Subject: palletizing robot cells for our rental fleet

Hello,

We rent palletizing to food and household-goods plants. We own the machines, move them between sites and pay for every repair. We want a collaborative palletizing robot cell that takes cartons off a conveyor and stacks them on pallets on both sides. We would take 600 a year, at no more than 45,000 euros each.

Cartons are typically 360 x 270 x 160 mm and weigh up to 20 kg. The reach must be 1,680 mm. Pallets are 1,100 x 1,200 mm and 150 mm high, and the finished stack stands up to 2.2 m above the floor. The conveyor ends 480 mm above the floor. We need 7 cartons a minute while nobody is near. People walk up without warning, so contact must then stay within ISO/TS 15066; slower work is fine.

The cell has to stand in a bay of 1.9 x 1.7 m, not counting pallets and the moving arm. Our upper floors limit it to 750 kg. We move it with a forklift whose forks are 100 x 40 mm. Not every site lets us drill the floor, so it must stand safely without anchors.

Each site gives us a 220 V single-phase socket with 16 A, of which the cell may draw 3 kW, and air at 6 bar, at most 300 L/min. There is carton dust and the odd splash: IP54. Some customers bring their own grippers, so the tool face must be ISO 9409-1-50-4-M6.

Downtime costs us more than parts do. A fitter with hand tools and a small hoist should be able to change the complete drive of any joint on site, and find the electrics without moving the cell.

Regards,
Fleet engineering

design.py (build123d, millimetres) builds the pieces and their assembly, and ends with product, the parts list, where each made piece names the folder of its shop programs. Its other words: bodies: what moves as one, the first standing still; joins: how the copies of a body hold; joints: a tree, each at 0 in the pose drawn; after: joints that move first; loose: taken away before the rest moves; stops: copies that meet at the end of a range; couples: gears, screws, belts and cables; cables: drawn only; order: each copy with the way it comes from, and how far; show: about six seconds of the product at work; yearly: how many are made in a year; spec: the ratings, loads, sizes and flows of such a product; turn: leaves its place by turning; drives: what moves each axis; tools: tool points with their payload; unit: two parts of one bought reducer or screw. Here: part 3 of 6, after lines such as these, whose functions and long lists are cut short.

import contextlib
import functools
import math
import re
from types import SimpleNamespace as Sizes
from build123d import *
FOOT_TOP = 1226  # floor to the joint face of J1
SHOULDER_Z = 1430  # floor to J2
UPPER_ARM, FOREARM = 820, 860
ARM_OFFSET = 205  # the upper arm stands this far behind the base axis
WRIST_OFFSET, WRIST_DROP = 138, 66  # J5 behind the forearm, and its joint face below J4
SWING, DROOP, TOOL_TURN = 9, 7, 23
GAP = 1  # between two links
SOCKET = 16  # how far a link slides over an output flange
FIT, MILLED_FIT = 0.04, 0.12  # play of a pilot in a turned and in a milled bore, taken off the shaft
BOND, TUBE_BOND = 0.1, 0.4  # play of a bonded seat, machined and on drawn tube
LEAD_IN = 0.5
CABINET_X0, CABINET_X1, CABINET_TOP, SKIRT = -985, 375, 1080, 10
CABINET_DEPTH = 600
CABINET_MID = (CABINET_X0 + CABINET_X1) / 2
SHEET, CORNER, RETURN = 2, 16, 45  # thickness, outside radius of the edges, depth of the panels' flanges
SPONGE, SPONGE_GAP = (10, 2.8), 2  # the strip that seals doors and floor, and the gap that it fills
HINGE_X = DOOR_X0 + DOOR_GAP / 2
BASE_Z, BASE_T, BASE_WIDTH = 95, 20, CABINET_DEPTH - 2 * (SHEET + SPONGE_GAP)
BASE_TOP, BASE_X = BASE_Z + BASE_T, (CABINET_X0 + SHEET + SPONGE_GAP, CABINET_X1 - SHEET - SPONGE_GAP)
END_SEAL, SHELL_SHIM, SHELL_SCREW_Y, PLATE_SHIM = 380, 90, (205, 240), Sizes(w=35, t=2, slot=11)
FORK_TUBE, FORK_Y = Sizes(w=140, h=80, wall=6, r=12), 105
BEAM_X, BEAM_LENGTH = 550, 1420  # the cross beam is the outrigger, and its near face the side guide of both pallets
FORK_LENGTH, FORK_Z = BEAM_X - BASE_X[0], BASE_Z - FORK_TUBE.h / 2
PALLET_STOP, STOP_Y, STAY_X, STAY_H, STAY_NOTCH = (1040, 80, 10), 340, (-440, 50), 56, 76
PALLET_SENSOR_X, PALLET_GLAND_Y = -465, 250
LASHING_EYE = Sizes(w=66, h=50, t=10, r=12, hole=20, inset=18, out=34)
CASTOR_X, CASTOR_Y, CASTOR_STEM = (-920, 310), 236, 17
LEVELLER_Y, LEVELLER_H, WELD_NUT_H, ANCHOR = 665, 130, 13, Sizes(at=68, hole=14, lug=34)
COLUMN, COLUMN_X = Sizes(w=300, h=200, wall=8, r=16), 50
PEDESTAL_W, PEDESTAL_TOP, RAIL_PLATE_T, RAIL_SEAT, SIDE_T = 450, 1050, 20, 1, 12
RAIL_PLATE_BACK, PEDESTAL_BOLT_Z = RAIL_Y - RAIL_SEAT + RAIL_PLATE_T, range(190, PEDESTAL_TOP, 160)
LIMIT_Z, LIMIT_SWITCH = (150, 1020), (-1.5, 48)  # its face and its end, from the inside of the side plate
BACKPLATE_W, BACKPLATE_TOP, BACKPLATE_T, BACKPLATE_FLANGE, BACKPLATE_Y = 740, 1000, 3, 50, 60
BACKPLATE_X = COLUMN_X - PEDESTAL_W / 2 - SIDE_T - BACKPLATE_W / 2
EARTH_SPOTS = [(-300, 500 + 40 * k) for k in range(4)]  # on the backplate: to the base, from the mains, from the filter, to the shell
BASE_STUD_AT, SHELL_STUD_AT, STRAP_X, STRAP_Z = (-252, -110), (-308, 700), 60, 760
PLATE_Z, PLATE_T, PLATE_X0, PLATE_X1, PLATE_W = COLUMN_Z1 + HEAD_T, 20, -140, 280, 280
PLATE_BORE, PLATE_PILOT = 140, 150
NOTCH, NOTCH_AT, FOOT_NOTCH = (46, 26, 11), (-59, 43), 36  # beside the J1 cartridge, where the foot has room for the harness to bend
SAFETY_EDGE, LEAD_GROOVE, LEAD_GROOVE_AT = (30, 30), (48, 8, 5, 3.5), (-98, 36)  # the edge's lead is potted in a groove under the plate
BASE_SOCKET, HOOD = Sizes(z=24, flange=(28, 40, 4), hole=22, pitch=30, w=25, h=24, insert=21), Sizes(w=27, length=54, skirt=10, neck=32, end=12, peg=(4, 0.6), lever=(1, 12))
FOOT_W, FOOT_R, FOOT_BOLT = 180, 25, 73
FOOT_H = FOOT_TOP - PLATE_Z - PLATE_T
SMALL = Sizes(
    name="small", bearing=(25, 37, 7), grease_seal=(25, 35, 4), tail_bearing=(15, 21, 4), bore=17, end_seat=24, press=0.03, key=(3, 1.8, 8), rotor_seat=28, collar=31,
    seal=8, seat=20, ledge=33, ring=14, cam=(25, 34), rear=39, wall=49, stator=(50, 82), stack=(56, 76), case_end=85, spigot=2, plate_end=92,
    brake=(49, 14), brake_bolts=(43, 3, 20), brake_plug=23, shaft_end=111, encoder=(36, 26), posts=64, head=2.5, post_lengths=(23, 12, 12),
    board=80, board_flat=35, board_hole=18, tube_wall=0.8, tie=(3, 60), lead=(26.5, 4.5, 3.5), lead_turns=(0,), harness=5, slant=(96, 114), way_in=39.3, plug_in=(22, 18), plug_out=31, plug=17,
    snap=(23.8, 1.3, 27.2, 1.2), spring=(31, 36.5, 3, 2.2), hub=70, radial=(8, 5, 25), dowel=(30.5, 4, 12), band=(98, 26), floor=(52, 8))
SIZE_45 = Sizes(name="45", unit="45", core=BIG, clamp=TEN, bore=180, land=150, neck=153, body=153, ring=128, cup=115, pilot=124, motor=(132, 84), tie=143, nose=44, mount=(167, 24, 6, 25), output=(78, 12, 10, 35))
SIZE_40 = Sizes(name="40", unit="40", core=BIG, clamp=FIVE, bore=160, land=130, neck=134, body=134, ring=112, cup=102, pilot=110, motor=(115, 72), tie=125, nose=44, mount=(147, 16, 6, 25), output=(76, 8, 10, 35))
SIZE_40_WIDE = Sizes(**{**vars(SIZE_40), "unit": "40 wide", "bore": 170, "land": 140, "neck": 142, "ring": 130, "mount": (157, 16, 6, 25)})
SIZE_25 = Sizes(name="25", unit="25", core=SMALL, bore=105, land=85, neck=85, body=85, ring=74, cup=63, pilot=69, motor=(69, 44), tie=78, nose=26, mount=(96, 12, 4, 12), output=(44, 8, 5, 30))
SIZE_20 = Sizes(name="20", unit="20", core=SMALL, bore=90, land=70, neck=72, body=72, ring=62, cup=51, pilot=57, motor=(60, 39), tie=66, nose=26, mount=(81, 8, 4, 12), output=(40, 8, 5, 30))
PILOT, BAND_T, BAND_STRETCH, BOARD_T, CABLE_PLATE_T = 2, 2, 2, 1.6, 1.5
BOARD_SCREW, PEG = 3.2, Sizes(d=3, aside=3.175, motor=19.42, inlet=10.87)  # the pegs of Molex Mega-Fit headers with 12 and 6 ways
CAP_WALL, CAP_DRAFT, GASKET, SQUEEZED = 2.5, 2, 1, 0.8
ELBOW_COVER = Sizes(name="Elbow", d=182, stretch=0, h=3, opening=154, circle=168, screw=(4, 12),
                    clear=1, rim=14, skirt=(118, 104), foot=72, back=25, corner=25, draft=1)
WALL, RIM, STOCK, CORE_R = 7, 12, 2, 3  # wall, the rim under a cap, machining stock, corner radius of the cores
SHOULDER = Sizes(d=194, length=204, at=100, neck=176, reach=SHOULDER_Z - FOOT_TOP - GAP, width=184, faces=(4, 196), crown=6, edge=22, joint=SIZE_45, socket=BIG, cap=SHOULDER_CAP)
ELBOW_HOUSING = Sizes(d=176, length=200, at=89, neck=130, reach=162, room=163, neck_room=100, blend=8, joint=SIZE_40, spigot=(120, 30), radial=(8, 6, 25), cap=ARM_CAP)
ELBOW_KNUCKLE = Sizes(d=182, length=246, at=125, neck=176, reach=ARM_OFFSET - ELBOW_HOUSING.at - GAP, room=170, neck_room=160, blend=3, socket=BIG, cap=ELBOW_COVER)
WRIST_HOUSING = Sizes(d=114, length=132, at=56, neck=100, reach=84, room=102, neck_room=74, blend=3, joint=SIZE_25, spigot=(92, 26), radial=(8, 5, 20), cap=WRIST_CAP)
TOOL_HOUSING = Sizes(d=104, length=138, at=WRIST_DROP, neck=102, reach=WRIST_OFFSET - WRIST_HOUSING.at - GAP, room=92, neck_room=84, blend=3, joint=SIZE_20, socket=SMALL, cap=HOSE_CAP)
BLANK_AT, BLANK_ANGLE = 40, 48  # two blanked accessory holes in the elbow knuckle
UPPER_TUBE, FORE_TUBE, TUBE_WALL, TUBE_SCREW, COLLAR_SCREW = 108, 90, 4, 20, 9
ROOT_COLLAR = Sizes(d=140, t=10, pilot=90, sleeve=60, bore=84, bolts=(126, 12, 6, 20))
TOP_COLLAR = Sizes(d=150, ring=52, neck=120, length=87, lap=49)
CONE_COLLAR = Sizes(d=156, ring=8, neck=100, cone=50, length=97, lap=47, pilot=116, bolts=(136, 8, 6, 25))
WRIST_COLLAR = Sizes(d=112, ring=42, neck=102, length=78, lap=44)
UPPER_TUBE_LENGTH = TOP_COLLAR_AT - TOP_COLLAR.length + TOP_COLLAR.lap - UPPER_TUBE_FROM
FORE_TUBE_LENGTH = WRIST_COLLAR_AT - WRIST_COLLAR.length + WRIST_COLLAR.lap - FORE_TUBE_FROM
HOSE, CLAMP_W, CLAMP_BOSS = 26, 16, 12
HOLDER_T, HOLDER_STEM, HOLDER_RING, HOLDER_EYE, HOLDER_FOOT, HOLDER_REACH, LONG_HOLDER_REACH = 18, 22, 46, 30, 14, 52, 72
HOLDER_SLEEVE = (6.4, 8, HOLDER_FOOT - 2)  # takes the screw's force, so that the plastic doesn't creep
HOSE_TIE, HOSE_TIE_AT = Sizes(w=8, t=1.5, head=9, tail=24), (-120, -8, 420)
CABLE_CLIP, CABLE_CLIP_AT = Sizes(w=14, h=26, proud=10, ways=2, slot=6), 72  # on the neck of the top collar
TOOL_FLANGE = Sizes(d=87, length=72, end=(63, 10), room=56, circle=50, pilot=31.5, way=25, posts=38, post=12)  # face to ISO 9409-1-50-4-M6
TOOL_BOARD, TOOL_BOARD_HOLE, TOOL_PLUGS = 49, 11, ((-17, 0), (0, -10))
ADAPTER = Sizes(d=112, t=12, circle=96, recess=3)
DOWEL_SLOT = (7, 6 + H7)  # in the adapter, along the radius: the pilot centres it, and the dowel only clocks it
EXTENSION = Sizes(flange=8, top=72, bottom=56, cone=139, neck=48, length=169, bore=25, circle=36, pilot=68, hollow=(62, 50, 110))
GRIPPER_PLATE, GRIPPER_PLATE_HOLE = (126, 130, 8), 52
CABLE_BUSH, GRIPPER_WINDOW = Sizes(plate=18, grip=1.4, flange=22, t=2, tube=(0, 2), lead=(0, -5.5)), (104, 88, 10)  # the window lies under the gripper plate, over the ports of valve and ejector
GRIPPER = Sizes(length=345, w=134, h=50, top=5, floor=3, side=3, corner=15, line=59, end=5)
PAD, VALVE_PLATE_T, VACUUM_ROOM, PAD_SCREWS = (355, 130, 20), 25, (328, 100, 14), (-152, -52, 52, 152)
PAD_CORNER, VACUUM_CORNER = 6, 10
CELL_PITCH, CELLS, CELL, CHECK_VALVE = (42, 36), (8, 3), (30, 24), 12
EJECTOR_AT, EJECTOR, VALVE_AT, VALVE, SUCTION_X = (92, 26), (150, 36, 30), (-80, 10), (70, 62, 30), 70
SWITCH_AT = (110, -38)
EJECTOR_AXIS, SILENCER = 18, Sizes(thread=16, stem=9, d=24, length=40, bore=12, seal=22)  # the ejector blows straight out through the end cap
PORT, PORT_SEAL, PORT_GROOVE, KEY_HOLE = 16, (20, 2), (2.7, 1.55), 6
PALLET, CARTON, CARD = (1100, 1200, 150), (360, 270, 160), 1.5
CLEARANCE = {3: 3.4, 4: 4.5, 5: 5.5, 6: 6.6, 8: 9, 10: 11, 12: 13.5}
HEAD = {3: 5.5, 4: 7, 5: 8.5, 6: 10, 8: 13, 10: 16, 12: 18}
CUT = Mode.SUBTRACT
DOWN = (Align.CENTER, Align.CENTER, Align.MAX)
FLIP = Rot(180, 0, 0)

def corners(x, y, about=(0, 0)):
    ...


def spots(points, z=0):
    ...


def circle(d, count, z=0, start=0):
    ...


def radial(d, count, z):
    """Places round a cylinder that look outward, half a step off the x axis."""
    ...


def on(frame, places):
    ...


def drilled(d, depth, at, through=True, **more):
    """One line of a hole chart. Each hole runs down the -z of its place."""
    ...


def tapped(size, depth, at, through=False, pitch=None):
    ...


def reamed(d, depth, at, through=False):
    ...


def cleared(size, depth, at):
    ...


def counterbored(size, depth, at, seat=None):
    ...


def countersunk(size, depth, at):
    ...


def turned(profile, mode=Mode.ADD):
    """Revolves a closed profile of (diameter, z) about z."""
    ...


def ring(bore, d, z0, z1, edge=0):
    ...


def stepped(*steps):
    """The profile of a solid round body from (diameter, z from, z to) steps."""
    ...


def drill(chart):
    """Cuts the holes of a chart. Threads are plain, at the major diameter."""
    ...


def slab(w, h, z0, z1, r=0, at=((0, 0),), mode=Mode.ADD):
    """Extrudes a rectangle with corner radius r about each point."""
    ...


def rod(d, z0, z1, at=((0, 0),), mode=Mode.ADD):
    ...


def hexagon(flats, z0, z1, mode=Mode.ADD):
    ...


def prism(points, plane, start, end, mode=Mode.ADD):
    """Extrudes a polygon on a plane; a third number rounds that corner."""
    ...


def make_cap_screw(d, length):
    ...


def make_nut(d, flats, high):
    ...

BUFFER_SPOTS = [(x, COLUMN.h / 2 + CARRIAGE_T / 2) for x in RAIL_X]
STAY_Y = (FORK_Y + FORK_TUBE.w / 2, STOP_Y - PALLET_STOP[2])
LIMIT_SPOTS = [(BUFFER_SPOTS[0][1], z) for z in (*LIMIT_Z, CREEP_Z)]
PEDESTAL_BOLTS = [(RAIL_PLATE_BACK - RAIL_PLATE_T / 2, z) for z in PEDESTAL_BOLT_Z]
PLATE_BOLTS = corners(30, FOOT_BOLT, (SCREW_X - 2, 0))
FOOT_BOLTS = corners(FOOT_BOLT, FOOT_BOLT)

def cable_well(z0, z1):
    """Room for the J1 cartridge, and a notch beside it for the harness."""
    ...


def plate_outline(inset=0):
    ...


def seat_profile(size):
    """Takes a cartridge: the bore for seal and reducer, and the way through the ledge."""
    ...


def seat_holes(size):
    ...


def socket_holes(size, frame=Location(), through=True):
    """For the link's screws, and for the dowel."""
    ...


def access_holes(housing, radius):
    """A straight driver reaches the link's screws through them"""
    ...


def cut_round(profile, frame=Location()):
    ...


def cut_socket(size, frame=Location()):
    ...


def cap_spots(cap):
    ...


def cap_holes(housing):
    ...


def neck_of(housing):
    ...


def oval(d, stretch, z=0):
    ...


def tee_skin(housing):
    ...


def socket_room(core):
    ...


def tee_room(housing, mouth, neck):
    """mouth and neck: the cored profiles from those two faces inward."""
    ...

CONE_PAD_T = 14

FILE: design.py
CONE_PAD_HOLES = [tapped(CONE_COLLAR.bolts[2], CONE_PAD_T, circle(*CONE_COLLAR.bolts[:2], 0, 22.5), True)]
BLANKED_HOLES = tapped(6, WALL, [Rot(0, 0, -90 + k * BLANK_ANGLE) * Pos(ELBOW_KNUCKLE.d / 2, 0, BLANK_AT - ELBOW_KNUCKLE.at) * Rot(0, 90, 0) for k in (-1, 1)], True)
ELBOW_ACCESS_HOLES = access_holes(ELBOW_KNUCKLE, ELBOW_KNUCKLE.d / 2)


def elbow_knuckle_room():
    return tee_room(ELBOW_KNUCKLE, [(CONE_COLLAR.pilot - 2 * STOCK, 0), (CONE_COLLAR.pilot - 2 * STOCK, -CONE_PAD_T)], socket_room(ELBOW_KNUCKLE.socket))


def make_elbow_knuckle():
    with BuildPart() as knuckle:
        add(tee_skin(ELBOW_KNUCKLE))
        add(elbow_knuckle_room(), mode=CUT)
        cut_socket(SIZE_40, neck_of(ELBOW_KNUCKLE))
        cut_round(stepped((CONE_COLLAR.pilot, 0, -CONE_PAD_T)))
        drill(CONE_PAD_HOLES + cap_holes(ELBOW_KNUCKLE) + [BLANKED_HOLES, ELBOW_ACCESS_HOLES])
    return knuckle.part


# ================================================================ caps, with the rim on z = 0
def cap_wells(cap, grow, z0, draft):
    """Scallops for the screw heads, open to the outside."""
    wells = []
    for x, y in cap_spots(cap):
        with BuildSketch(Plane(Pos(x, y, z0) * Rot(0, 0, math.degrees(math.atan2(y, x - math.copysign(cap.stretch / 2, x)))))) as well:
            with Locations((15, 0)):
                SlotCenterToCenter(30, HEAD[cap.screw[0]] + 1.5 + 2 * grow)
        cutter = extrude(well.sketch, cap.h + 2, taper=-draft, mode=Mode.PRIVATE).solid()
        wells.append(cutter.fillet(0.6, cutter.faces().sort_by(Axis.Z)[0].edges()))
    return wells


def cap_dome(cap, inset):
    with BuildPart() as dome:
        extrude(oval(cap.d - 2 * inset, cap.stretch), cap.h - inset, taper=CAP_DRAFT)
        fillet(dome.faces().sort_by(Axis.Z)[-1].edges(), cap.edge - inset)
    return dome.part


def cap_skin(cap):
    with BuildPart() as skin:
        add(cap_dome(cap, 0))
        add(cap_wells(cap, 0, 3, CAP_DRAFT), mode=CUT)
    return skin.part


def cap_room(cap):
    with BuildPart() as room:
        add(cap_dome(cap, CAP_WALL))
        add(cap_wells(cap, CAP_WALL - 0.3, -1, CAP_DRAFT), mode=CUT)
    return room.part


def make_cap(cap):
    with BuildPart() as part:
        add(cap_skin(cap))
        add(cap_room(cap), mode=CUT)
        rod(CLEARANCE[cap.screw[0]], 0, 3, cap_spots(cap), CUT)
        if cap.hole:
            rod(cap.hole, 0, cap.h, mode=CUT)
    return part.part


def cover_cup(inset):
    cover, long = ELBOW_COVER, ELBOW_COVER.skirt[0] + 5
    d, top = cover.d + 2 * (cover.clear + cover.h - inset), cover.h - inset
    with BuildPart() as cup:
        turned([(0, top), (d - 2 * top * math.tan(math.radians(cover.draft)), top), (d + 2 * long * math.tan(math.radians(cover.draft)), -long), (0, -long)])
        fillet(cup.faces().sort_by(Axis.Z)[-1].edges(), cover.h + 1 - inset)
    return cup.part


def make_elbow_cover():
    """Closes the knuckle's rear end; its skirt wraps the top and the outer side. Here +x is down and +y is outward."""
    cover, far = ELBOW_COVER, ELBOW_COVER.d
    with BuildPart() as part:
        add(cover_cup(0))
        add(cover_cup(cover.h), mode=CUT)
        prism([(-far, far), (far, far), (far, -cover.rim), (cover.foot + 4, -cover.rim, 5), (cover.foot, -cover.skirt[1], cover.corner), (-cover.d / 2 - 10, -cover.skirt[0]), (-far, -cover.skirt[0])],
              Plane.XZ, -far, far, Mode.INTERSECT)
        prism([(-cover.back - 6, -cover.rim - 1, 5), (-cover.back, -far), (-far, -far), (-far, -cover.rim - 1)], Plane.YZ, -far, far, CUT)
        rod(CLEARANCE[cover.screw[0]], 0, cover.h, cap_spots(cover), CUT)
    return part.part


def make_gasket(cap):
    with BuildPart() as gasket:
        extrude(oval(cap.d, cap.stretch), GASKET)
        extrude(oval(cap.opening, cap.stretch), GASKET, mode=CUT)
        rod(CLEARANCE[cap.screw[0]], 0, GASKET, cap_spots(cap), CUT)
    return gasket.part


# ================================================================ arm plate and foot
FOOT_DOWEL, PLATE_RECESS = (78, 38), 4
SOCKET_FACE = Pos(-FOOT_W / 2, NOTCH_AT[1], BASE_SOCKET.z - FOOT_H) * Rot(0, -90, 0) * Rot(0, 0, 90)
SOCKET_SPOTS = [(0, k * BASE_SOCKET.pitch / 2) for k in (-1, 1)]
SOCKET_WALL = FOOT_W / 2 + NOTCH_AT[0] - NOTCH[0] / 2
SOCKET_SEAT = [drilled(BASE_SOCKET.hole, SOCKET_WALL + NOTCH[2], [SOCKET_FACE]),
               *[tapped(3, SOCKET_WALL, [SOCKET_FACE * Pos(*spot)], into_notch) for spot, into_notch in zip(SOCKET_SPOTS, (False, True))]]
HOOD_TOP, PEGS = BASE_SOCKET.h - HOOD.skirt + HOOD.length, Pos(0, 0, BASE_SOCKET.h + 6) * Rot(0, 90, 0)
HOOD_THREAD = drilled(23.5, HOOD.end, [Pos(0, 0, HOOD_TOP)], tap=25, pitch=1.5, thread=HOOD.end)
ARM_PLATE_HOLES = [counterbored(12, PLATE_T, spots(PLATE_BOLTS, PLATE_T)), cleared(12, PLATE_T, spots(FOOT_BOLTS, PLATE_T)), reamed(8, 10, spots([FOOT_DOWEL], PLATE_T))]


def make_arm_plate():
    with BuildPart() as plate:
        prism(plate_outline(), Plane.XY, 0, PLATE_T)
        cable_well(0, PLATE_T)
        rod(PLATE_PILOT, PLATE_T - PLATE_RECESS, PLATE_T, mode=CUT)
        slab(*LEAD_GROOVE[:2], 0, *LEAD_GROOVE[2:], [LEAD_GROOVE_AT], CUT)
        drill(ARM_PLATE_HOLES)
    return plate.part


def make_base_socket():
    """The male insert is drawn as a block, and the locking lever as the two ears that snap over the hood's pegs"""
    socket, (t, wide) = BASE_SOCKET, HOOD.lever
    with BuildPart() as housing:
        slab(*socket.flange[:2], 0, socket.flange[2], 4)
        slab(socket.w, socket.w - 1, 0, socket.h, 3)
        slab(t, wide, 0, PEGS.position.Z + 5, at=[(k * (HOOD.w + t) / 2, 0) for k in (-1, 1)])
        slab(HOOD.w + 2 * t, wide, 0, socket.flange[2])
        with Locations(PEGS):
            Cylinder(HOOD.peg[0] / 2 + 0.03, 2 * HOOD.w, mode=CUT)
        rod(CLEARANCE[3], 0, socket.flange[2], SOCKET_SPOTS, CUT)
    return housing.part


def make_base_connector():
    """The hood, with the female insert drawn as a block"""
    socket = BASE_SOCKET
    with BuildPart() as hood:
        slab(HOOD.w, HOOD.w, socket.h - HOOD.skirt, HOOD_TOP - HOOD.end, 4)
        rod(HOOD.neck, HOOD_TOP - HOOD.end - 4, HOOD_TOP)
        with Locations(PEGS):
            Cylinder(HOOD.peg[0] / 2, HOOD.w + 2 * HOOD.peg[1])
        slab(socket.w + 0.2, socket.w - 0.8, 0, socket.h, 3, mode=CUT)
        slab(socket.insert, socket.insert, socket.h + socket.insert, HOOD_TOP - HOOD.end, 2, mode=CUT)
        drill([HOOD_THREAD])
    return hood.part


FOOT_HOLES = [counterbored(12, FOOT_H, spots(FOOT_BOLTS)), *seat_holes(SIZE_40_WIDE), reamed(8, 8, [Pos(*FOOT_DOWEL, -FOOT_H) * FLIP])]
FOOT_SPIGOT = PLATE_RECESS - 1


def make_foot():
    with BuildPart() as foot:
        slab(FOOT_W, FOOT_W, -FOOT_H, 0, FOOT_R)
        rod(PLATE_PILOT - MILLED_FIT, -FOOT_H - FOOT_SPIGOT, -FOOT_H)
        cut_round(seat_profile(SIZE_40_WIDE))
        rod(SIZE_40_WIDE.body + 2, -FOOT_H - FOOT_SPIGOT, 0, mode=CUT)
        slab(*NOTCH[:2], -FOOT_H - FOOT_SPIGOT, FOOT_NOTCH - FOOT_H, NOTCH[2], [NOTCH_AT], CUT)
        drill(FOOT_HOLES + SOCKET_SEAT)
    return foot.part


# ================================================================ tubes and collars; each collar has its joint face on z = 0
# Each link is bonded in a fixture, which aligns its ends; the screws go in after.
ROOT_SLEEVE = UPPER_TUBE - 2 * TUBE_WALL - TUBE_BOND
ROOT_COLLAR_PROFILE = [
    (ROOT_COLLAR.bore, -5, LEAD_IN), (ROOT_COLLAR.pilot - MILLED_FIT, -5, LEAD_IN), (ROOT_COLLAR.pilot - MILLED_FIT, 0), (ROOT_COLLAR.d, 0, LEAD_IN), (ROOT_COLLAR.d, ROOT_COLLAR.t, LEAD_IN),
    (ROOT_SLEEVE, ROOT_COLLAR.t), (ROOT_SLEEVE, ROOT_COLLAR.t + ROOT_COLLAR.sleeve, 1), (ROOT_COLLAR.bore, ROOT_COLLAR.t + ROOT_COLLAR.sleeve, 1)]
ROOT_COLLAR_HOLES = [drilled(CLEARANCE[6], ROOT_COLLAR.t, circle(*ROOT_COLLAR.bolts[:2], ROOT_COLLAR.t, 15)),
                     tapped(4, (ROOT_SLEEVE - ROOT_COLLAR.bore) / 2 + 0.5, radial(ROOT_SLEEVE, 4, ROOT_COLLAR.t + TUBE_SCREW), True)]


def make_root_collar():
    with BuildPart() as collar:
        turned(ROOT_COLLAR_PROFILE)
        drill(ROOT_COLLAR_HOLES)
    return collar.part


def end_collar_bore(collar, housing, tube):
    """From the tube's mouth, over the web, to the socket for the housing's spigot."""
    (d, length), stop = housing.spigot, collar.lap - collar.length
    return [(tube + TUBE_BOND, -collar.length, LEAD_IN), (tube + TUBE_BOND, stop), (tube - 2 * TUBE_WALL, stop), (tube - 2 * TUBE_WALL, -length - 0.5), (d, -length - 0.5), (d, 0, LEAD_IN)]


def end_collar_holes(collar, housing, tube):
    (d, length), (count, screw, _) = housing.spigot, housing.radial
    return [countersunk(screw, (collar.d - d) / 2 + 1, radial(collar.d, count, -length / 2)),
            countersunk(4, (collar.neck - tube) / 2 + 1, radial(collar.neck, 4, COLLAR_SCREW - collar.length))]


TOP_COLLAR_PROFILE = [(TOP_COLLAR.d, 0, 1), (TOP_COLLAR.d, 6 - TOP_COLLAR.ring), (TOP_COLLAR.neck, -TOP_COLLAR.ring - 6), (TOP_COLLAR.neck, -TOP_COLLAR.length, 1),
                      *end_collar_bore(TOP_COLLAR, ELBOW_HOUSING, UPPER_TUBE)]
WRIST_COLLAR_PROFILE = [(WRIST_COLLAR.d, 0, 1), (WRIST_COLLAR.d, -WRIST_COLLAR.ring), (WRIST_COLLAR.neck, 16 - WRIST_COLLAR.length), (WRIST_COLLAR.neck, -WRIST_COLLAR.length, 1),
                        *end_collar_bore(WRIST_COLLAR, WRIST_HOUSING, FORE_TUBE)]
TOP_COLLAR_HOLES = end_collar_holes(TOP_COLLAR, ELBOW_HOUSING, UPPER_TUBE)
WRIST_COLLAR_HOLES = end_collar_holes(WRIST_COLLAR, WRIST_HOUSING, FORE_TUBE)


def make_top_collar():
    with BuildPart() as collar:
        turned(TOP_COLLAR_PROFILE)
        drill(TOP_COLLAR_HOLES)
    return collar.part


def make_wrist_collar():
    with BuildPart() as collar:
        turned(WRIST_COLLAR_PROFILE)
        drill(WRIST_COLLAR_HOLES)
    return collar.part


CONE_STOP = CONE_COLLAR.length - CONE_COLLAR.lap
CONE_COLLAR_PROFILE = [
    (CONE_COLLAR.pilot - 8, -4, LEAD_IN), (CONE_COLLAR.pilot - MILLED_FIT, -4, LEAD_IN), (CONE_COLLAR.pilot - MILLED_FIT, 0), (CONE_COLLAR.d, 0, LEAD_IN), (CONE_COLLAR.d, CONE_COLLAR.ring),
    (CONE_COLLAR.neck, CONE_COLLAR.cone), (CONE_COLLAR.neck, CONE_COLLAR.length, 1), (FORE_TUBE + TUBE_BOND, CONE_COLLAR.length, LEAD_IN), (FORE_TUBE + TUBE_BOND, CONE_STOP),
    (FORE_TUBE - 2 * TUBE_WALL, CONE_STOP), (FORE_TUBE - 2 * TUBE_WALL, CONE_STOP - 8), (CONE_COLLAR.pilot - 8, 20)]
CONE_COLLAR_HOLES = [counterbored(6, 34, circle(*CONE_COLLAR.bolts[:2], 34, 22.5), 22),
                     countersunk(4, (CONE_COLLAR.neck - FORE_TUBE) / 2 + 1, radial(CONE_COLLAR.neck, 4, CONE_STOP + TUBE_SCREW))]


def make_cone_collar():
    with BuildPart() as collar:
        turned(CONE_COLLAR_PROFILE)
        drill(CONE_COLLAR_HOLES)
    return collar.part


UPPER_TUBE_HOLES = [countersunk(4, TUBE_WALL + 0.5, radial(UPPER_TUBE, 4, TUBE_SCREW)),
                    tapped(4, TUBE_WALL + 0.5, radial(UPPER_TUBE, 4, UPPER_TUBE_LENGTH - TOP_COLLAR.lap + COLLAR_SCREW), True)]
FORE_TUBE_HOLES = [tapped(4, TUBE_WALL + 0.5, radial(FORE_TUBE, 4, TUBE_SCREW) + radial(FORE_TUBE, 4, FORE_TUBE_LENGTH - WRIST_COLLAR.lap + COLLAR_SCREW), True)]


def make_upper_tube():
    with BuildPart() as tube:
        turned(ring(UPPER_TUBE - 2 * TUBE_WALL, UPPER_TUBE, 0, UPPER_TUBE_LENGTH))
        drill(UPPER_TUBE_HOLES)
    return tube.part


def make_forearm_tube():
    with BuildPart() as tube:
        turned(ring(FORE_TUBE - 2 * TUBE_WALL, FORE_TUBE, 0, FORE_TUBE_LENGTH))
        drill(FORE_TUBE_HOLES)
    return tube.part

# ================================================================ hose fittings
def clamp_boss(tube):
    return Pos(tube / 2 + CLAMP_BOSS, 0, 0) * Rot(0, 90, 0)


def clamp_threads(tube):
    return [tapped(6, 9, [clamp_boss(tube)], True)]


def make_band_clamp(tube):
    with BuildPart() as clamp:
        rod(tube + 4, -CLAMP_W / 2, CLAMP_W / 2)
        slab(2 * CLAMP_BOSS, HOLDER_STEM, -CLAMP_W / 2, CLAMP_W / 2, 2, [(tube / 2, 0)])
        slab(22, 24, -CLAMP_W / 2, CLAMP_W / 2, 3, [(-tube / 2, 0)])  # the lugs of its screw
        rod(tube, -CLAMP_W / 2, CLAMP_W / 2, mode=CUT)
        slab(24, 2, -CLAMP_W / 2, CLAMP_W / 2, at=[(-tube / 2, 0)], mode=CUT)
        with Locations(Pos(-tube / 2 - 6, 0, 0) * Rot(-90, 0, 0) * Pos(0, 0, 12)):
            add(make_cap_screw(6, 32))
            with Locations((0, 0, -29)):
                add(make_nut(5, 10, 5))
        drill(clamp_threads(tube))
    return clamp.part


def make_hose_tie():
    """Keeps the hose from creeping up through its holders."""
    with BuildPart() as tie:
        rod(HOSE + 2 * HOSE_TIE.t, -HOSE_TIE.w / 2, HOSE_TIE.w / 2)
        slab(HOSE_TIE.head, HOSE_TIE.head, -HOSE_TIE.w / 2 - 1, HOSE_TIE.w / 2 + 1, 1, [((HOSE + HOSE_TIE.head) / 2, 0)])
        slab(HOSE_TIE.tail, HOSE_TIE.t, -HOSE_TIE.w / 2, HOSE_TIE.w / 2, at=[((HOSE + HOSE_TIE.tail) / 2, 0)])
        rod(HOSE, -HOSE_TIE.w, HOSE_TIE.w, mode=CUT)
    return tie.part


def make_cable_clip():
    """Takes the leads of tools that the user adds."""
    clip, neck = CABLE_CLIP, TOP_COLLAR.neck / 2
    with BuildPart() as part:
        slab(2 * clip.proud, clip.w, -clip.h / 2, clip.h / 2, 2, [(neck, 0)])
        rod(2 * neck, -clip.h, clip.h, mode=CUT)
        with Locations(*[(neck + clip.proud, 0, (clip.h + clip.slot) * ((k + 1) / (clip.ways + 1) - 0.5)) for k in range(clip.ways)]):
            Box(2 * clip.slot + 2, clip.w, clip.slot, mode=CUT)
    return part.part


def holder_screw(reach):
    top = reach + HOLDER_RING / 2
    seat = top - HOLDER_SLEEVE[2]
    return drilled(HOLDER_SLEEVE[1] + BOND, top, [Pos(top, 0, 0) * Rot(0, 90, 0)], bore=(HEAD[6] + 1, seat), seat=seat)


def make_hose_holder(reach):
    """Stands on x = 0; the hose slides through its ring."""
    with BuildPart() as holder:
        with BuildSketch(Plane.XY.offset(-HOLDER_T / 2)) as outline:
            Rectangle(reach, HOLDER_STEM, align=(Align.MIN, Align.CENTER))
            with Locations((reach, 0)):
                Circle(HOLDER_RING / 2)
            fillet(outline.vertices().filter_by_position(Axis.X, 1, reach), 8)
            with Locations((reach, 0)):
                Circle(HOLDER_EYE / 2, mode=CUT)
        extrude(amount=HOLDER_T)
        drill([holder_screw(reach)])
    return holder.part


ELBOW_FITTING = Sizes(high=22, mouth=42)


def make_hose_elbow():
    """A swivel elbow from the hose to the tube inside; the hose comes from -x."""
    with BuildPart() as elbow:
        rod(20, -8, 0)
        hexagon(30, 0, 5)
        turned([(0, 5), (28, 5), (28, ELBOW_FITTING.high + 14, 6), (0, ELBOW_FITTING.high + 14)])
        with Locations(Pos(0, 0, ELBOW_FITTING.high) * Rot(0, -90, 0)):
            add(turned([(0, 0), (24, 0), (24, 16), (33, 20), (33, ELBOW_FITTING.mouth, 1), (0, ELBOW_FITTING.mouth)], Mode.PRIVATE))
            add(turned(stepped((9, 0, 26), (HOSE + 0.5, 26, ELBOW_FITTING.mouth)), Mode.PRIVATE), mode=CUT)
        rod(9, -8, ELBOW_FITTING.high, mode=CUT)
    return elbow.part


def make_breather():
    with BuildPart() as breather:
        rod(12, -6, 0)
        hexagon(17, 0, 5)
        turned([(0, 5), (13, 5), (13, 10), (20, 10), (20, 19, 2), (0, 19)])
    return breather.part


# ================================================================ tool
TOOL_FACE = Pos(0, 0, -TOOL_FLANGE.length) * FLIP
TOOL_FLANGE_PROFILE = [
    (SMALL.hub, 0, LEAD_IN), (SMALL.band[0], 0, LEAD_IN), (SMALL.band[0], -SMALL.band[1]), (TOOL_FLANGE.d, -SMALL.band[1] - 3), (TOOL_FLANGE.d, TOOL_FLANGE.end[1] - TOOL_FLANGE.length, LEAD_IN),
    (TOOL_FLANGE.end[0] - FIT, TOOL_FLANGE.end[1] - TOOL_FLANGE.length), (TOOL_FLANGE.end[0] - FIT, -TOOL_FLANGE.length, LEAD_IN),
    (TOOL_FLANGE.pilot, -TOOL_FLANGE.length, LEAD_IN), (TOOL_FLANGE.pilot, 6 - TOOL_FLANGE.length), (TOOL_FLANGE.way, 6 - TOOL_FLANGE.length), (TOOL_FLANGE.way, -TOOL_FLANGE.room),
    (SMALL.floor[0], -TOOL_FLANGE.room), (SMALL.floor[0], -SOCKET), (SMALL.hub, -SOCKET)]
TOOL_FLANGE_HOLES = [*socket_holes(SIZE_20, through=False), tapped(6, 11, on(TOOL_FACE, circle(TOOL_FLANGE.circle, 4, 0, 45))), reamed(6, 8, on(TOOL_FACE, spots([(0, TOOL_FLANGE.circle / 2)]))),
                     tapped(3, TOOL_FLANGE.length - TOOL_FLANGE.room, on(TOOL_FACE, circle(TOOL_FLANGE.posts, 3)), True)]


def make_tool_flange():
    with BuildPart() as flange:
        turned(TOOL_FLANGE_PROFILE)
        drill(TOOL_FLANGE_HOLES)
    return flange.part


def make_tool_board():
    with BuildPart() as board:
        with BuildSketch():
            Circle(TOOL_BOARD / 2)
            Circle(TOOL_BOARD_HOLE / 2, mode=CUT)
            with PolarLocations(TOOL_FLANGE.posts / 2, 3):
                Circle(BOARD_SCREW / 2, mode=CUT)
        extrude(amount=BOARD_T)
    return board.part


ADAPTER_PROFILE = [(TOOL_FLANGE.way, 4, LEAD_IN), (TOOL_FLANGE.pilot - FIT, 4, LEAD_IN), (TOOL_FLANGE.pilot - FIT, 0), (ADAPTER.d - 8, 0), (ADAPTER.d, -6), (ADAPTER.d, -ADAPTER.t, LEAD_IN),
                   (EXTENSION.pilot, -ADAPTER.t, LEAD_IN), (EXTENSION.pilot, ADAPTER.recess - ADAPTER.t), (TOOL_FLANGE.way, ADAPTER.recess - ADAPTER.t)]
ADAPTER_FACE = Pos(0, 0, -ADAPTER.t) * FLIP
ADAPTER_HOLES = [cleared(6, ADAPTER.t - ADAPTER.recess, on(ADAPTER_FACE, circle(TOOL_FLANGE.circle, 4, -ADAPTER.recess, 45))),
                 tapped(5, ADAPTER.t, on(ADAPTER_FACE, circle(ADAPTER.circle, 6)), True)]


def dowel_slot():
    with BuildSketch() as outline:
        with Locations((0, -TOOL_FLANGE.circle / 2)):
            SlotOverall(*DOWEL_SLOT, rotation=90)
    return outline.sketch


def make_adapter():
    with BuildPart() as adapter:
        turned(ADAPTER_PROFILE)
        extrude(dowel_slot(), -ADAPTER.t, mode=CUT)
        drill(ADAPTER_HOLES)
    return adapter.part


EXTENSION_END = Pos(0, 0, -EXTENSION.length) * FLIP
EXTENSION_PROFILE = [
    (EXTENSION.hollow[0], 2), (EXTENSION.pilot - FIT, 2, LEAD_IN), (EXTENSION.pilot - FIT, 0), (ADAPTER.d, 0, LEAD_IN), (ADAPTER.d, -EXTENSION.flange, 1.5), (EXTENSION.top, -EXTENSION.flange),
    (EXTENSION.bottom, -EXTENSION.cone), (EXTENSION.neck, -EXTENSION.cone), (EXTENSION.neck, -EXTENSION.length, LEAD_IN), (EXTENSION.bore, -EXTENSION.length, LEAD_IN),
    (EXTENSION.bore, -EXTENSION.hollow[2]), (EXTENSION.hollow[1], -EXTENSION.hollow[2]), (EXTENSION.hollow[0], -EXTENSION.flange)]
EXTENSION_HOLES = [cleared(5, EXTENSION.flange, on(FLIP, circle(ADAPTER.circle, 6, EXTENSION.flange))), tapped(6, 16, on(EXTENSION_END, circle(EXTENSION.circle, 4, 0, 45)))]


def make_extension():
    with BuildPart() as extension:
        turned(EXTENSION_PROFILE)
        drill(EXTENSION_HOLES)
    return extension.part


GRIPPER_BOLTS = corners(GRIPPER_PLATE_HOLE, GRIPPER.line)
GRIPPER_PLATE_HOLES = [countersunk(6, GRIPPER_PLATE[2], on(FLIP, circle(EXTENSION.circle, 4, 0, 45))), cleared(5, GRIPPER_PLATE[2], spots(GRIPPER_BOLTS, GRIPPER_PLATE[2]))]


def make_gripper_plate():
    with BuildPart() as plate:
        slab(*GRIPPER_PLATE[:2], 0, GRIPPER_PLATE[2], 8)
        rod(CABLE_BUSH.plate, 0, GRIPPER_PLATE[2], mode=CUT)
        drill(GRIPPER_PLATE_HOLES)
    return plate.part


def gripper_section():
    """Outline and void of the extrusion as (y, z, radius); the corners are filled to take screws."""
    g, y = GRIPPER, GRIPPER.w / 2
    half = [(y - g.corner, -g.top, 2), (y - g.corner, -g.corner, 2), (y - g.side, -g.corner, 2), (y - g.side, g.corner - g.h, 2), (y - g.corner, g.corner - g.h, 2), (y - g.corner, g.floor - g.h, 2)]
    return [(y, 0, 2), (-y, 0, 2), (-y, -g.h, 2), (y, -g.h, 2)], half + [(-a, z, r) for a, z, r in half[::-1]]


def under(points, z):
    return [Pos(x, y, z) * FLIP for x, y in points]


END_SCREWS = corners(GRIPPER.line, GRIPPER.h / 2 - 8)
GRIPPER_ENDS = [Pos(k * GRIPPER.length / 2, 0, -GRIPPER.h / 2) * Rot(0, 0, 90 * k) * Rot(90, 0, 0) for k in (1, -1)]
PAD_SPOTS = [(x, k * GRIPPER.line) for x in PAD_SCREWS for k in (-1, 1)]
UNIT_SPOTS = [(at[0] + k * (size[0] / 2 - 12), at[1]) for at, size in ((EJECTOR_AT, EJECTOR), (VALVE_AT, VALVE)) for k in (-1, 1)]
GRIPPER_HOLES = [
    tapped(5, 9, spots(GRIPPER_BOLTS)), tapped(5, 9, under(PAD_SPOTS, -GRIPPER.h)), tapped(4, 9, [p for end in GRIPPER_ENDS for p in on(end, spots(END_SCREWS))]),
    tapped(10, GRIPPER.top, spots([SWITCH_AT]), True, 1),
    drilled(PORT, GRIPPER.floor, under([(SUCTION_X, EJECTOR_AT[1])], -GRIPPER.h)), cleared(4, GRIPPER.floor, under(UNIT_SPOTS, -GRIPPER.h))]


def make_gripper_body():
    outline, void = gripper_section()
    with BuildPart() as body:
        prism(outline, Plane.YZ, -GRIPPER.length / 2, GRIPPER.length / 2)
        prism(void, Plane.YZ, -GRIPPER.length / 2, GRIPPER.length / 2, CUT)
        slab(*GRIPPER_WINDOW[:2], -GRIPPER.top, 0, GRIPPER_WINDOW[2], mode=CUT)
        drill(GRIPPER_HOLES)
    return body.part


def make_cable_bush():
    """A rubber seal that grips air tube and lead, and so shuts the way up into the arm."""
    bush = CABLE_BUSH
    with BuildPart() as seal:
        turned(stepped((bush.flange, -bush.t, 0), (bush.plate + bush.grip, 0, GRIPPER_PLATE[2])))
        for d, at in ((8, bush.tube), (3, bush.lead)):
            rod(d, -bush.t, GRIPPER_PLATE[2], [at], CUT)
    return seal.part


END_CAP_HOLES = [cleared(4, GRIPPER.end, spots(END_SCREWS, GRIPPER.end))]


def make_end_cap():
    with BuildPart() as cap:
        slab(GRIPPER.w, GRIPPER.h, 0, GRIPPER.end, 2)
        drill(END_CAP_HOLES)
    return cap.part


EXHAUST = Pos(EJECTOR_AT[1], GRIPPER.floor + EJECTOR_AXIS - GRIPPER.h / 2, GRIPPER.end)
EXHAUST_THREAD = tapped(SILENCER.thread, GRIPPER.end, [EXHAUST], True, 1.5)
EXHAUST_GAP = (GRIPPER.length - EJECTOR[0]) / 2 - EJECTOR_AT[0]


def make_exhaust_cap():
    with BuildPart() as cap:
        add(make_end_cap())
        drill([EXHAUST_THREAD])
    return cap.part


def make_silencer():
    """Its bore is open from end to end, so that carton dust doesn't clog it."""
    with BuildPart() as silencer:
        turned([(SILENCER.bore, -SILENCER.stem), (SILENCER.thread, -SILENCER.stem, 0.8), (SILENCER.thread, 0), (SILENCER.d, 0), (SILENCER.d, SILENCER.length, 2), (SILENCER.bore, SILENCER.length)])
        hexagon(SILENCER.d + 1, 0, 6)
        rod(SILENCER.bore, 0, 6, mode=CUT)
    return silencer.part


def make_outlet_seal():
    """The end cap presses it by 1 onto the ejector."""
    with BuildPart() as seal:
        turned(ring(SILENCER.thread, SILENCER.seal, 0, EXHAUST_GAP + 1))
    return seal.part


CELL_SPOTS = [(CELL_PITCH[0] * (i - (CELLS[0] - 1) / 2), CELL_PITCH[1] * (j - (CELLS[1] - 1) / 2)) for i in range(CELLS[0]) for j in range(CELLS[1])]
VALVE_PLATE_HOLES = [counterbored(5, VALVE_PLATE_T, under(PAD_SPOTS, 0), 7), reamed(CHECK_VALVE, VALVE_PLATE_T - VACUUM_ROOM[2], under(CELL_SPOTS, 0), True)]


def make_valve_plate():
    with BuildPart() as plate:
        slab(*PAD[:2], 0, VALVE_PLATE_T, PAD_CORNER)
        slab(*VACUUM_ROOM[:2], VALVE_PLATE_T - VACUUM_ROOM[2], VALVE_PLATE_T, VACUUM_CORNER, mode=CUT)
        drill(VALVE_PLATE_HOLES)
    return plate.part


def make_vacuum_gasket():
    with BuildPart() as gasket:
        slab(GRIPPER.length, PAD[1], 0, GASKET, 4)
        slab(*VACUUM_ROOM[:2], 0, GASKET, VACUUM_CORNER, mode=CUT)
        rod(CLEARANCE[5], 0, GASKET, PAD_SPOTS, CUT)
    return gasket.part


KEY_HOLES = [drilled(KEY_HOLE, PAD[2], spots(PAD_SPOTS, PAD[2]))]  # a key reaches the valve plate's screws


def make_foam_pad():
    with BuildPart() as pad:
        slab(*PAD[:2], 0, PAD[2], PAD_CORNER)
        slab(*CELL, 0, PAD[2], 8, CELL_SPOTS, CUT)
        drill(KEY_HOLES)
    return pad.part


def make_check_valve():
    """The vacuum draws it onto its flange. Its barbs and its ball are left out"""
    with BuildPart() as valve:
        turned([(8, -1), (CHECK_VALVE + 3, -1), (CHECK_VALVE + 3, 0), (CHECK_VALVE + 0.08, 0), (CHECK_VALVE + 0.08, 11, LEAD_IN), (3, 11), (3, 9), (8, 6)])
    return valve.part


def air_unit_threads(size):
    return [tapped(4, 8, under([(k * (size[0] / 2 - 12), 0) for k in (-1, 1)], 0), True)]


def make_ejector():
    """Sucks through its underside and blows out at +x. The non-return valve inside is left out"""
    with BuildPart() as ejector:
        slab(*EJECTOR[:2], 0, EJECTOR[2], 3)
        rod(PORT, 0, EJECTOR_AXIS, [(SUCTION_X - EJECTOR_AT[0], 0)], CUT)
        cut_round(ring(PORT_SEAL[0], PORT_SEAL[0] + 2 * PORT_GROOVE[0], 0, PORT_GROOVE[1]), Pos(SUCTION_X - EJECTOR_AT[0], 0))
        with Locations(Pos(-EJECTOR[0] / 2, 0, EJECTOR_AXIS) * Rot(0, 90, 0)):
            add(turned([(0, 0), (8, 0), (8, 14), (2, 24), (14, 50), (14, EJECTOR[0]), (0, EJECTOR[0])], Mode.PRIVATE), mode=CUT)
        drill(air_unit_threads(EJECTOR))
    return ejector.part


def make_port_seal():
    with BuildPart() as seal:
        with Locations((SUCTION_X - EJECTOR_AT[0], 0, PORT_GROOVE[1] - PORT_SEAL[1] / 2)):
            Torus(sum(PORT_SEAL) / 2, PORT_SEAL[1] / 2)
    return seal.part


def make_vacuum_switch():
    with BuildPart() as switch:
        rod(10, -12, 0)
        hexagon(15, 0, 4)
        turned([(0, 4), (10, 4), (10, 30), (6, 38), (0, 38)])
    return switch.part


def make_valve():
    with BuildPart() as valve:
        slab(*VALVE[:2], 0, VALVE[2] - 4, 3)
        slab(40, 24, VALVE[2] - 4, VALVE[2], 3)
        drill(air_unit_threads(VALVE))
    return valve.part


# ================================================================ the load
def make_pallet():
    w, d, h = PALLET
    with BuildPart() as pallet:
        slab(w, d, 0, h, 30)
        slab(280, d, 25, h - 40, at=[(-240, 0), (240, 0)], mode=CUT)
        slab(w, 340, 25, h - 40, at=[(0, -290), (0, 290)], mode=CUT)
        with Locations((0, 0, h)):
            with GridLocations(77, 61, 14, 19):
                Box(71, 55, h, align=DOWN, mode=CUT)
    return pallet.part


def make_carton():
    with BuildPart() as carton:
        slab(*CARTON[:2], 0, CARTON[2], CARD)
        slab(CARTON[0] - 2 * CARD, CARTON[1] - 2 * CARD, CARD, CARTON[2] - CARD, mode=CUT)
        slab(CARTON[0] - 2 * CARD, 1, CARTON[2] - CARD, CARTON[2], mode=CUT)  # between the flaps
    return carton.part


# ================================================================ where each copy sits, what it moves with, and how it goes in
places, members, joins, order = {}, {"frame": []}, [], []
benches = [order]
ABOVE, BELOW = (0, 0, 1), (0, 0, -1)


def numbers(vector):
    return [round(v, 4) + 0 for v in Vector(vector)]


def point(frame, *at):
    return (frame * Pos(*at)).position


def heading(frame, way=ABOVE):
    return numbers(point(frame, *way) - frame.position)


def place(piece, body, at):
    at, known = at if isinstance(at, list) else [at], places.setdefault(piece, [])
    names = [f"{piece}-{len(known) + k + 1}" for k in range(len(at))]
    known += at
    members.setdefault(body, []).extend(names)
    return names


def step(names, way, travel):
    benches[-1].append({"put": names, "from": way, "travel": travel})


def join(names, other, how):
    joins.extend([name, other, how] for name in names)


def put(piece, body, at, travel, way=ABOVE, **joined):
    """Places copies that come in along their own z, or along way; joined: press, glue or weld = the copy that they are joined to."""
    at = at if isinstance(at, list) else [at]
    names, ways = place(piece, body, at), {}
    for name, frame in zip(names, at):
        ways.setdefault(tuple(heading(frame, way)), []).append(name)
    for direction, together in ways.items():
        step(together, list(direction), travel)
    for how, other in joined.items():
        join(names, other, how)
    return names


def put_unit(parts, frame, travel, way=ABOVE):
    """The parts of one bought unit, as (piece, body)."""
    names = [place(piece, body, frame)[0] for piece, body in parts]
    step(names, heading(frame, way), travel)
    return names


def wrap(piece, body, at, how="opened"):
    """Bands and grommets are closed rings that are stretched or squeezed into place, not opened"""
    names = place(piece, body, at)
    benches[-1].append({"put": names, "in_place": how})
    return names


def bolt(kind, d, length, body, at, frame=Location()):
    """Screws at places, or in the holes of a chart's line. Those of lift, arm and tool go in with thread locker."""
    at = at if isinstance(at, list) else [hole * Pos(0, 0, -at.seat) for hole in at.at]
    return put(f"{kind} screw M{d}x{length}", body, on(frame, at), length + 2)


def reach_in(names, *moves):
    """Gives the step of these copies its further moves, outward."""
    last = next(s for s in benches[-1] if s.get("put") == names)
    way, travel = last.pop("from"), last.pop("travel")
    last["path"] = [numbers(Vector(way) * travel), *map(numbers, moves)]


@contextlib.contextmanager
def aside(name, way, travel):
    """A group that is built on the bench and then put in whole."""
    benches.append([])
    yield
    order.append({"group": name, "steps": benches.pop()})
    step([f"@{name}"], list(way), travel)


def upright(x, y, z):
    """Faces the viewer, with its y upward."""
    return Pos(x, y, z) * Rot(90, 0, 0)


def sideways(x, y, z):
    """Faces +x, with its y upward."""
    return Location(Plane.YZ.shift_origin((0, y, z)).offset(x))


def inside(points):
    return under(points, -SHEET)


FRONT = upright(0, -CABINET_DEPTH / 2, 0)
REAR = Pos(CABINET_MID, 0, 0) * Rot(0, 0, 180) * Pos(-CABINET_MID, 0, 0) * FRONT
CONVEYOR_END = sideways(CABINET_X1, 0, 0)
CONTROL_END = Pos(CABINET_X0, 0, 0) * Rot(0, 0, 180) * sideways(0, 0, 0)
TOP = Pos(0, 0, CABINET_TOP)
PANEL = Pos(BACKPLATE_X, BACKPLATE_Y, 0) * Rot(0, 0, 180) * upright(0, 0, 0)
SIDES = (COLUMN_X - PEDESTAL_W / 2 - SIDE_T, COLUMN_X + PEDESTAL_W / 2)
TURRET = Rot(0, 0, SWING)
ELBOW = TURRET * Pos(0, 0, SHOULDER_Z + UPPER_ARM) * Rot(0, DROOP, 0)
WRIST = ELBOW * Pos(FOREARM, 0, 0) * Rot(0, -DROOP, 0)
UPPER = TURRET * Pos(0, ARM_OFFSET, SHOULDER_Z)
FORE = ELBOW * Rot(0, 90, 0)
J1 = Pos(0, 0, FOOT_TOP) * Rot(0, 0, 90)
INLET = Pos(0, 0, FOOT_TOP) * SOCKET_FACE
J2 = TURRET * Pos(0, SHOULDER.at, SHOULDER_Z) * Rot(-90, 0, 0)
J3 = TURRET * upright(0, ARM_OFFSET - ELBOW_HOUSING.at, SHOULDER_Z + UPPER_ARM) * Rot(0, 0, 180)
J4 = ELBOW * Pos(FOREARM, WRIST_HOUSING.at, 0) * Rot(-90, 0, 0) * Rot(0, 0, 90)
J5 = WRIST * Pos(0, WRIST_OFFSET, -WRIST_DROP) * FLIP
ROOT_KNUCKLE = TURRET * upright(0, SHOULDER.at + GAP, SHOULDER_Z)
FORE_KNUCKLE = FORE * Pos(0, 0, ELBOW_KNUCKLE.at)
FLANGE = WRIST * Pos(0, WRIST_OFFSET, -WRIST_DROP - GAP) * Rot(0, 0, TOOL_TURN)
STEM = FLANGE * Pos(0, 0, -TOOL_FLANGE.length - ADAPTER.t)
HAND = STEM * Pos(0, 0, -EXTENSION.length - GRIPPER_PLATE[2])
# Each axis with its frame, the socket of the link that it drives, its gearing and what it gives: 75 % of the motor's torque times the ratio, or the reducer's limit.
# Each brake holds one and a half times that, and stays near its reducer's peak.
AXES = [
    Sizes(name="J1", size=SIZE_40_WIDE, ratio=120, brake="large light", frame=J1, socket=J2 * neck_of(SHOULDER), on="lift", moves="shoulder", rated=450, peak=770, speed=150),
    Sizes(name="J2", size=SIZE_45, ratio=160, brake="large", frame=J2, socket=ROOT_KNUCKLE, on="shoulder", moves="upper arm", rated=819, peak=1140, speed=120),
    Sizes(name="J3", size=SIZE_40, ratio=120, brake="large light", frame=J3, socket=FORE_KNUCKLE * neck_of(ELBOW_KNUCKLE), on="upper arm", moves="forearm", rated=450, peak=770, speed=150),
    Sizes(name="J4", size=SIZE_25, ratio=100, brake="small", frame=J4, socket=J5 * neck_of(TOOL_HOUSING), on="forearm", moves="wrist", rated=105, peak=128, speed=210),
    Sizes(name="J5", size=SIZE_20, ratio=100, brake="small", frame=J5, socket=FLANGE, on="wrist", moves="tool", rated=64, peak=107, speed=210)]
PALLET_SENSORS = [Pos(PALLET_SENSOR_X, k * (STOP_Y + 2 * LIMIT_SWITCH[0]), FORK_Z) * Rot(90 * k, 0, 0) for k in (-1, 1)]
SECOND_CREEP_SWITCH = sideways(SIDES[0] + SIDE_T, *LIMIT_SPOTS[-1]) * FLIP
EARTH_LUGS = [PANEL * Pos(*at) for at in EARTH_SPOTS]
BASE_STUD = Pos(*BASE_STUD_AT, BASE_TOP) * Rot(0, 0, 90)


def stud_inside(frame, at):
    """On the inside of a panel, with the lug's barrel downward."""
    return frame * Pos(*at, -SHEET) * FLIP * Rot(0, 0, 90)


def strap_studs(frame):
    return [stud_inside(frame, (HINGE_X + k * STRAP_X, STRAP_Z)) for k in (-1, 1)]


def earth_stud(body, frame, steel):
    put("Earth stud", body, frame, 15, weld=steel)
    for level, name in enumerate(("Earth lug", "Toothed washer M5", "Nut M5"), 1):
        put(name, body, frame * Pos(0, 0, level), 15)


def side_switches(name, frames):
    put(name, "frame", frames, 40)
    put("Lock nut M12x1", "frame", [at * Pos(0, 0, SIDE_T) for at in frames], 40)


def build_base():
    beam_x = BEAM_X + FORK_TUBE.w / 2
    plate, = put("Base plate", "frame", Pos(0, 0, BASE_Z), 200)
    forks = put("Fork tube", "frame", [sideways(BASE_X[0], y, FORK_Z) for y in (-FORK_Y, FORK_Y)], 100, (0, -1, 0), weld=plate)
    beam, = put("Cross beam", "frame", upright(beam_x, BEAM_LENGTH / 2, FORK_Z), 200, (1, 0, 0))
    join(forks, beam, "weld")
    for side, fork, back in zip((-1, 1), forks, (-STAY_Y[1], STOP_Y)):
        stays = put("Stop stay", "frame", [sideways(x - PALLET_STOP[2] / 2, side * sum(STAY_Y) / 2, FORK_Z) for x in STAY_X], 160, (side, 0, 0), weld=fork)
        join(stays, *put("Pallet stop", "frame", upright(0, back, FORK_Z), 100, (0, 1, 0), weld=beam), "weld")
        eye = upright(CABINET_X0 - LASHING_EYE.out + LASHING_EYE.w / 2, side * (STAY_Y[0] + LASHING_EYE.t / 2), FORK_Z)
        put("Lashing eye", "frame", eye, 100, (0, 0, -side), weld=fork)
    put("Side plate", "frame", [sideways(x, 0, 0) for x in SIDES], 950, (0, 1, 0), weld=plate)
    levellers = [(beam_x, -LEVELLER_Y), (beam_x, LEVELLER_Y)]
    put("Weld nut M16", "frame", spots(levellers, BASE_Z), 20, weld=beam)
    earth_stud("frame", BASE_STUD, plate)
    put("Levelling foot", "frame", [Pos(x, y) * Rot(0, 0, 180 * (y < 0)) for x, y in levellers], LEVELLER_H, BELOW)
    put("Nut M16", "frame", spots(levellers, BASE_Z + WELD_NUT_H), 30)
    put("Floor seal", "frame", [Pos(CABINET_MID, k * BASE_WIDTH / 2, BASE_Z + BASE_T / 2) * Rot(-90 * k, 0, 0) for k in (-1, 1)], 20, glue=plate)
    put("End seal", "frame", [end * Pos(0, BASE_Z + BASE_T / 2, -SHEET - SPONGE_GAP) for end in (CONTROL_END, CONVEYOR_END)], 20, glue=plate)
    put("Castor", "frame", [Pos(x, y, BASE_Z) * Rot(0, 0, 180 * (x > 0)) for x in CASTOR_X for y in (-CASTOR_Y, CASTOR_Y)], 40, BELOW)
    put("Rail plate", "frame", upright(0, RAIL_PLATE_BACK, 0), 100, BELOW)
    put("Plate shim", "frame", [sideways(x, *at) for x in (SIDES[0] + SIDE_T, SIDES[1] - PLATE_SHIM.t) for at in PEDESTAL_BOLTS], 110, (1, 0, 0))
    bolt("Cap", 10, 30, "frame", on(sideways(SIDES[0], 0, 0), under(PEDESTAL_BOLTS, 0)) + on(sideways(SIDES[1], 0, 0), spots(PEDESTAL_BOLTS, SIDE_T)))
    put("Buffer", "frame", spots(BUFFER_SPOTS, BASE_TOP), 20)
    put("Pallet sensor", "frame", PALLET_SENSORS, 55, BELOW)
    put("Lock nut M12x1", "frame", [at * Pos(0, 0, PALLET_STOP[2] + 2 * LIMIT_SWITCH[0]) for at in PALLET_SENSORS], 45)
    *limits, creep = on(sideways(SIDES[1], 0, 0), spots(LIMIT_SPOTS))
    side_switches("Limit switch", limits)
    side_switches("Creep switch", [creep])
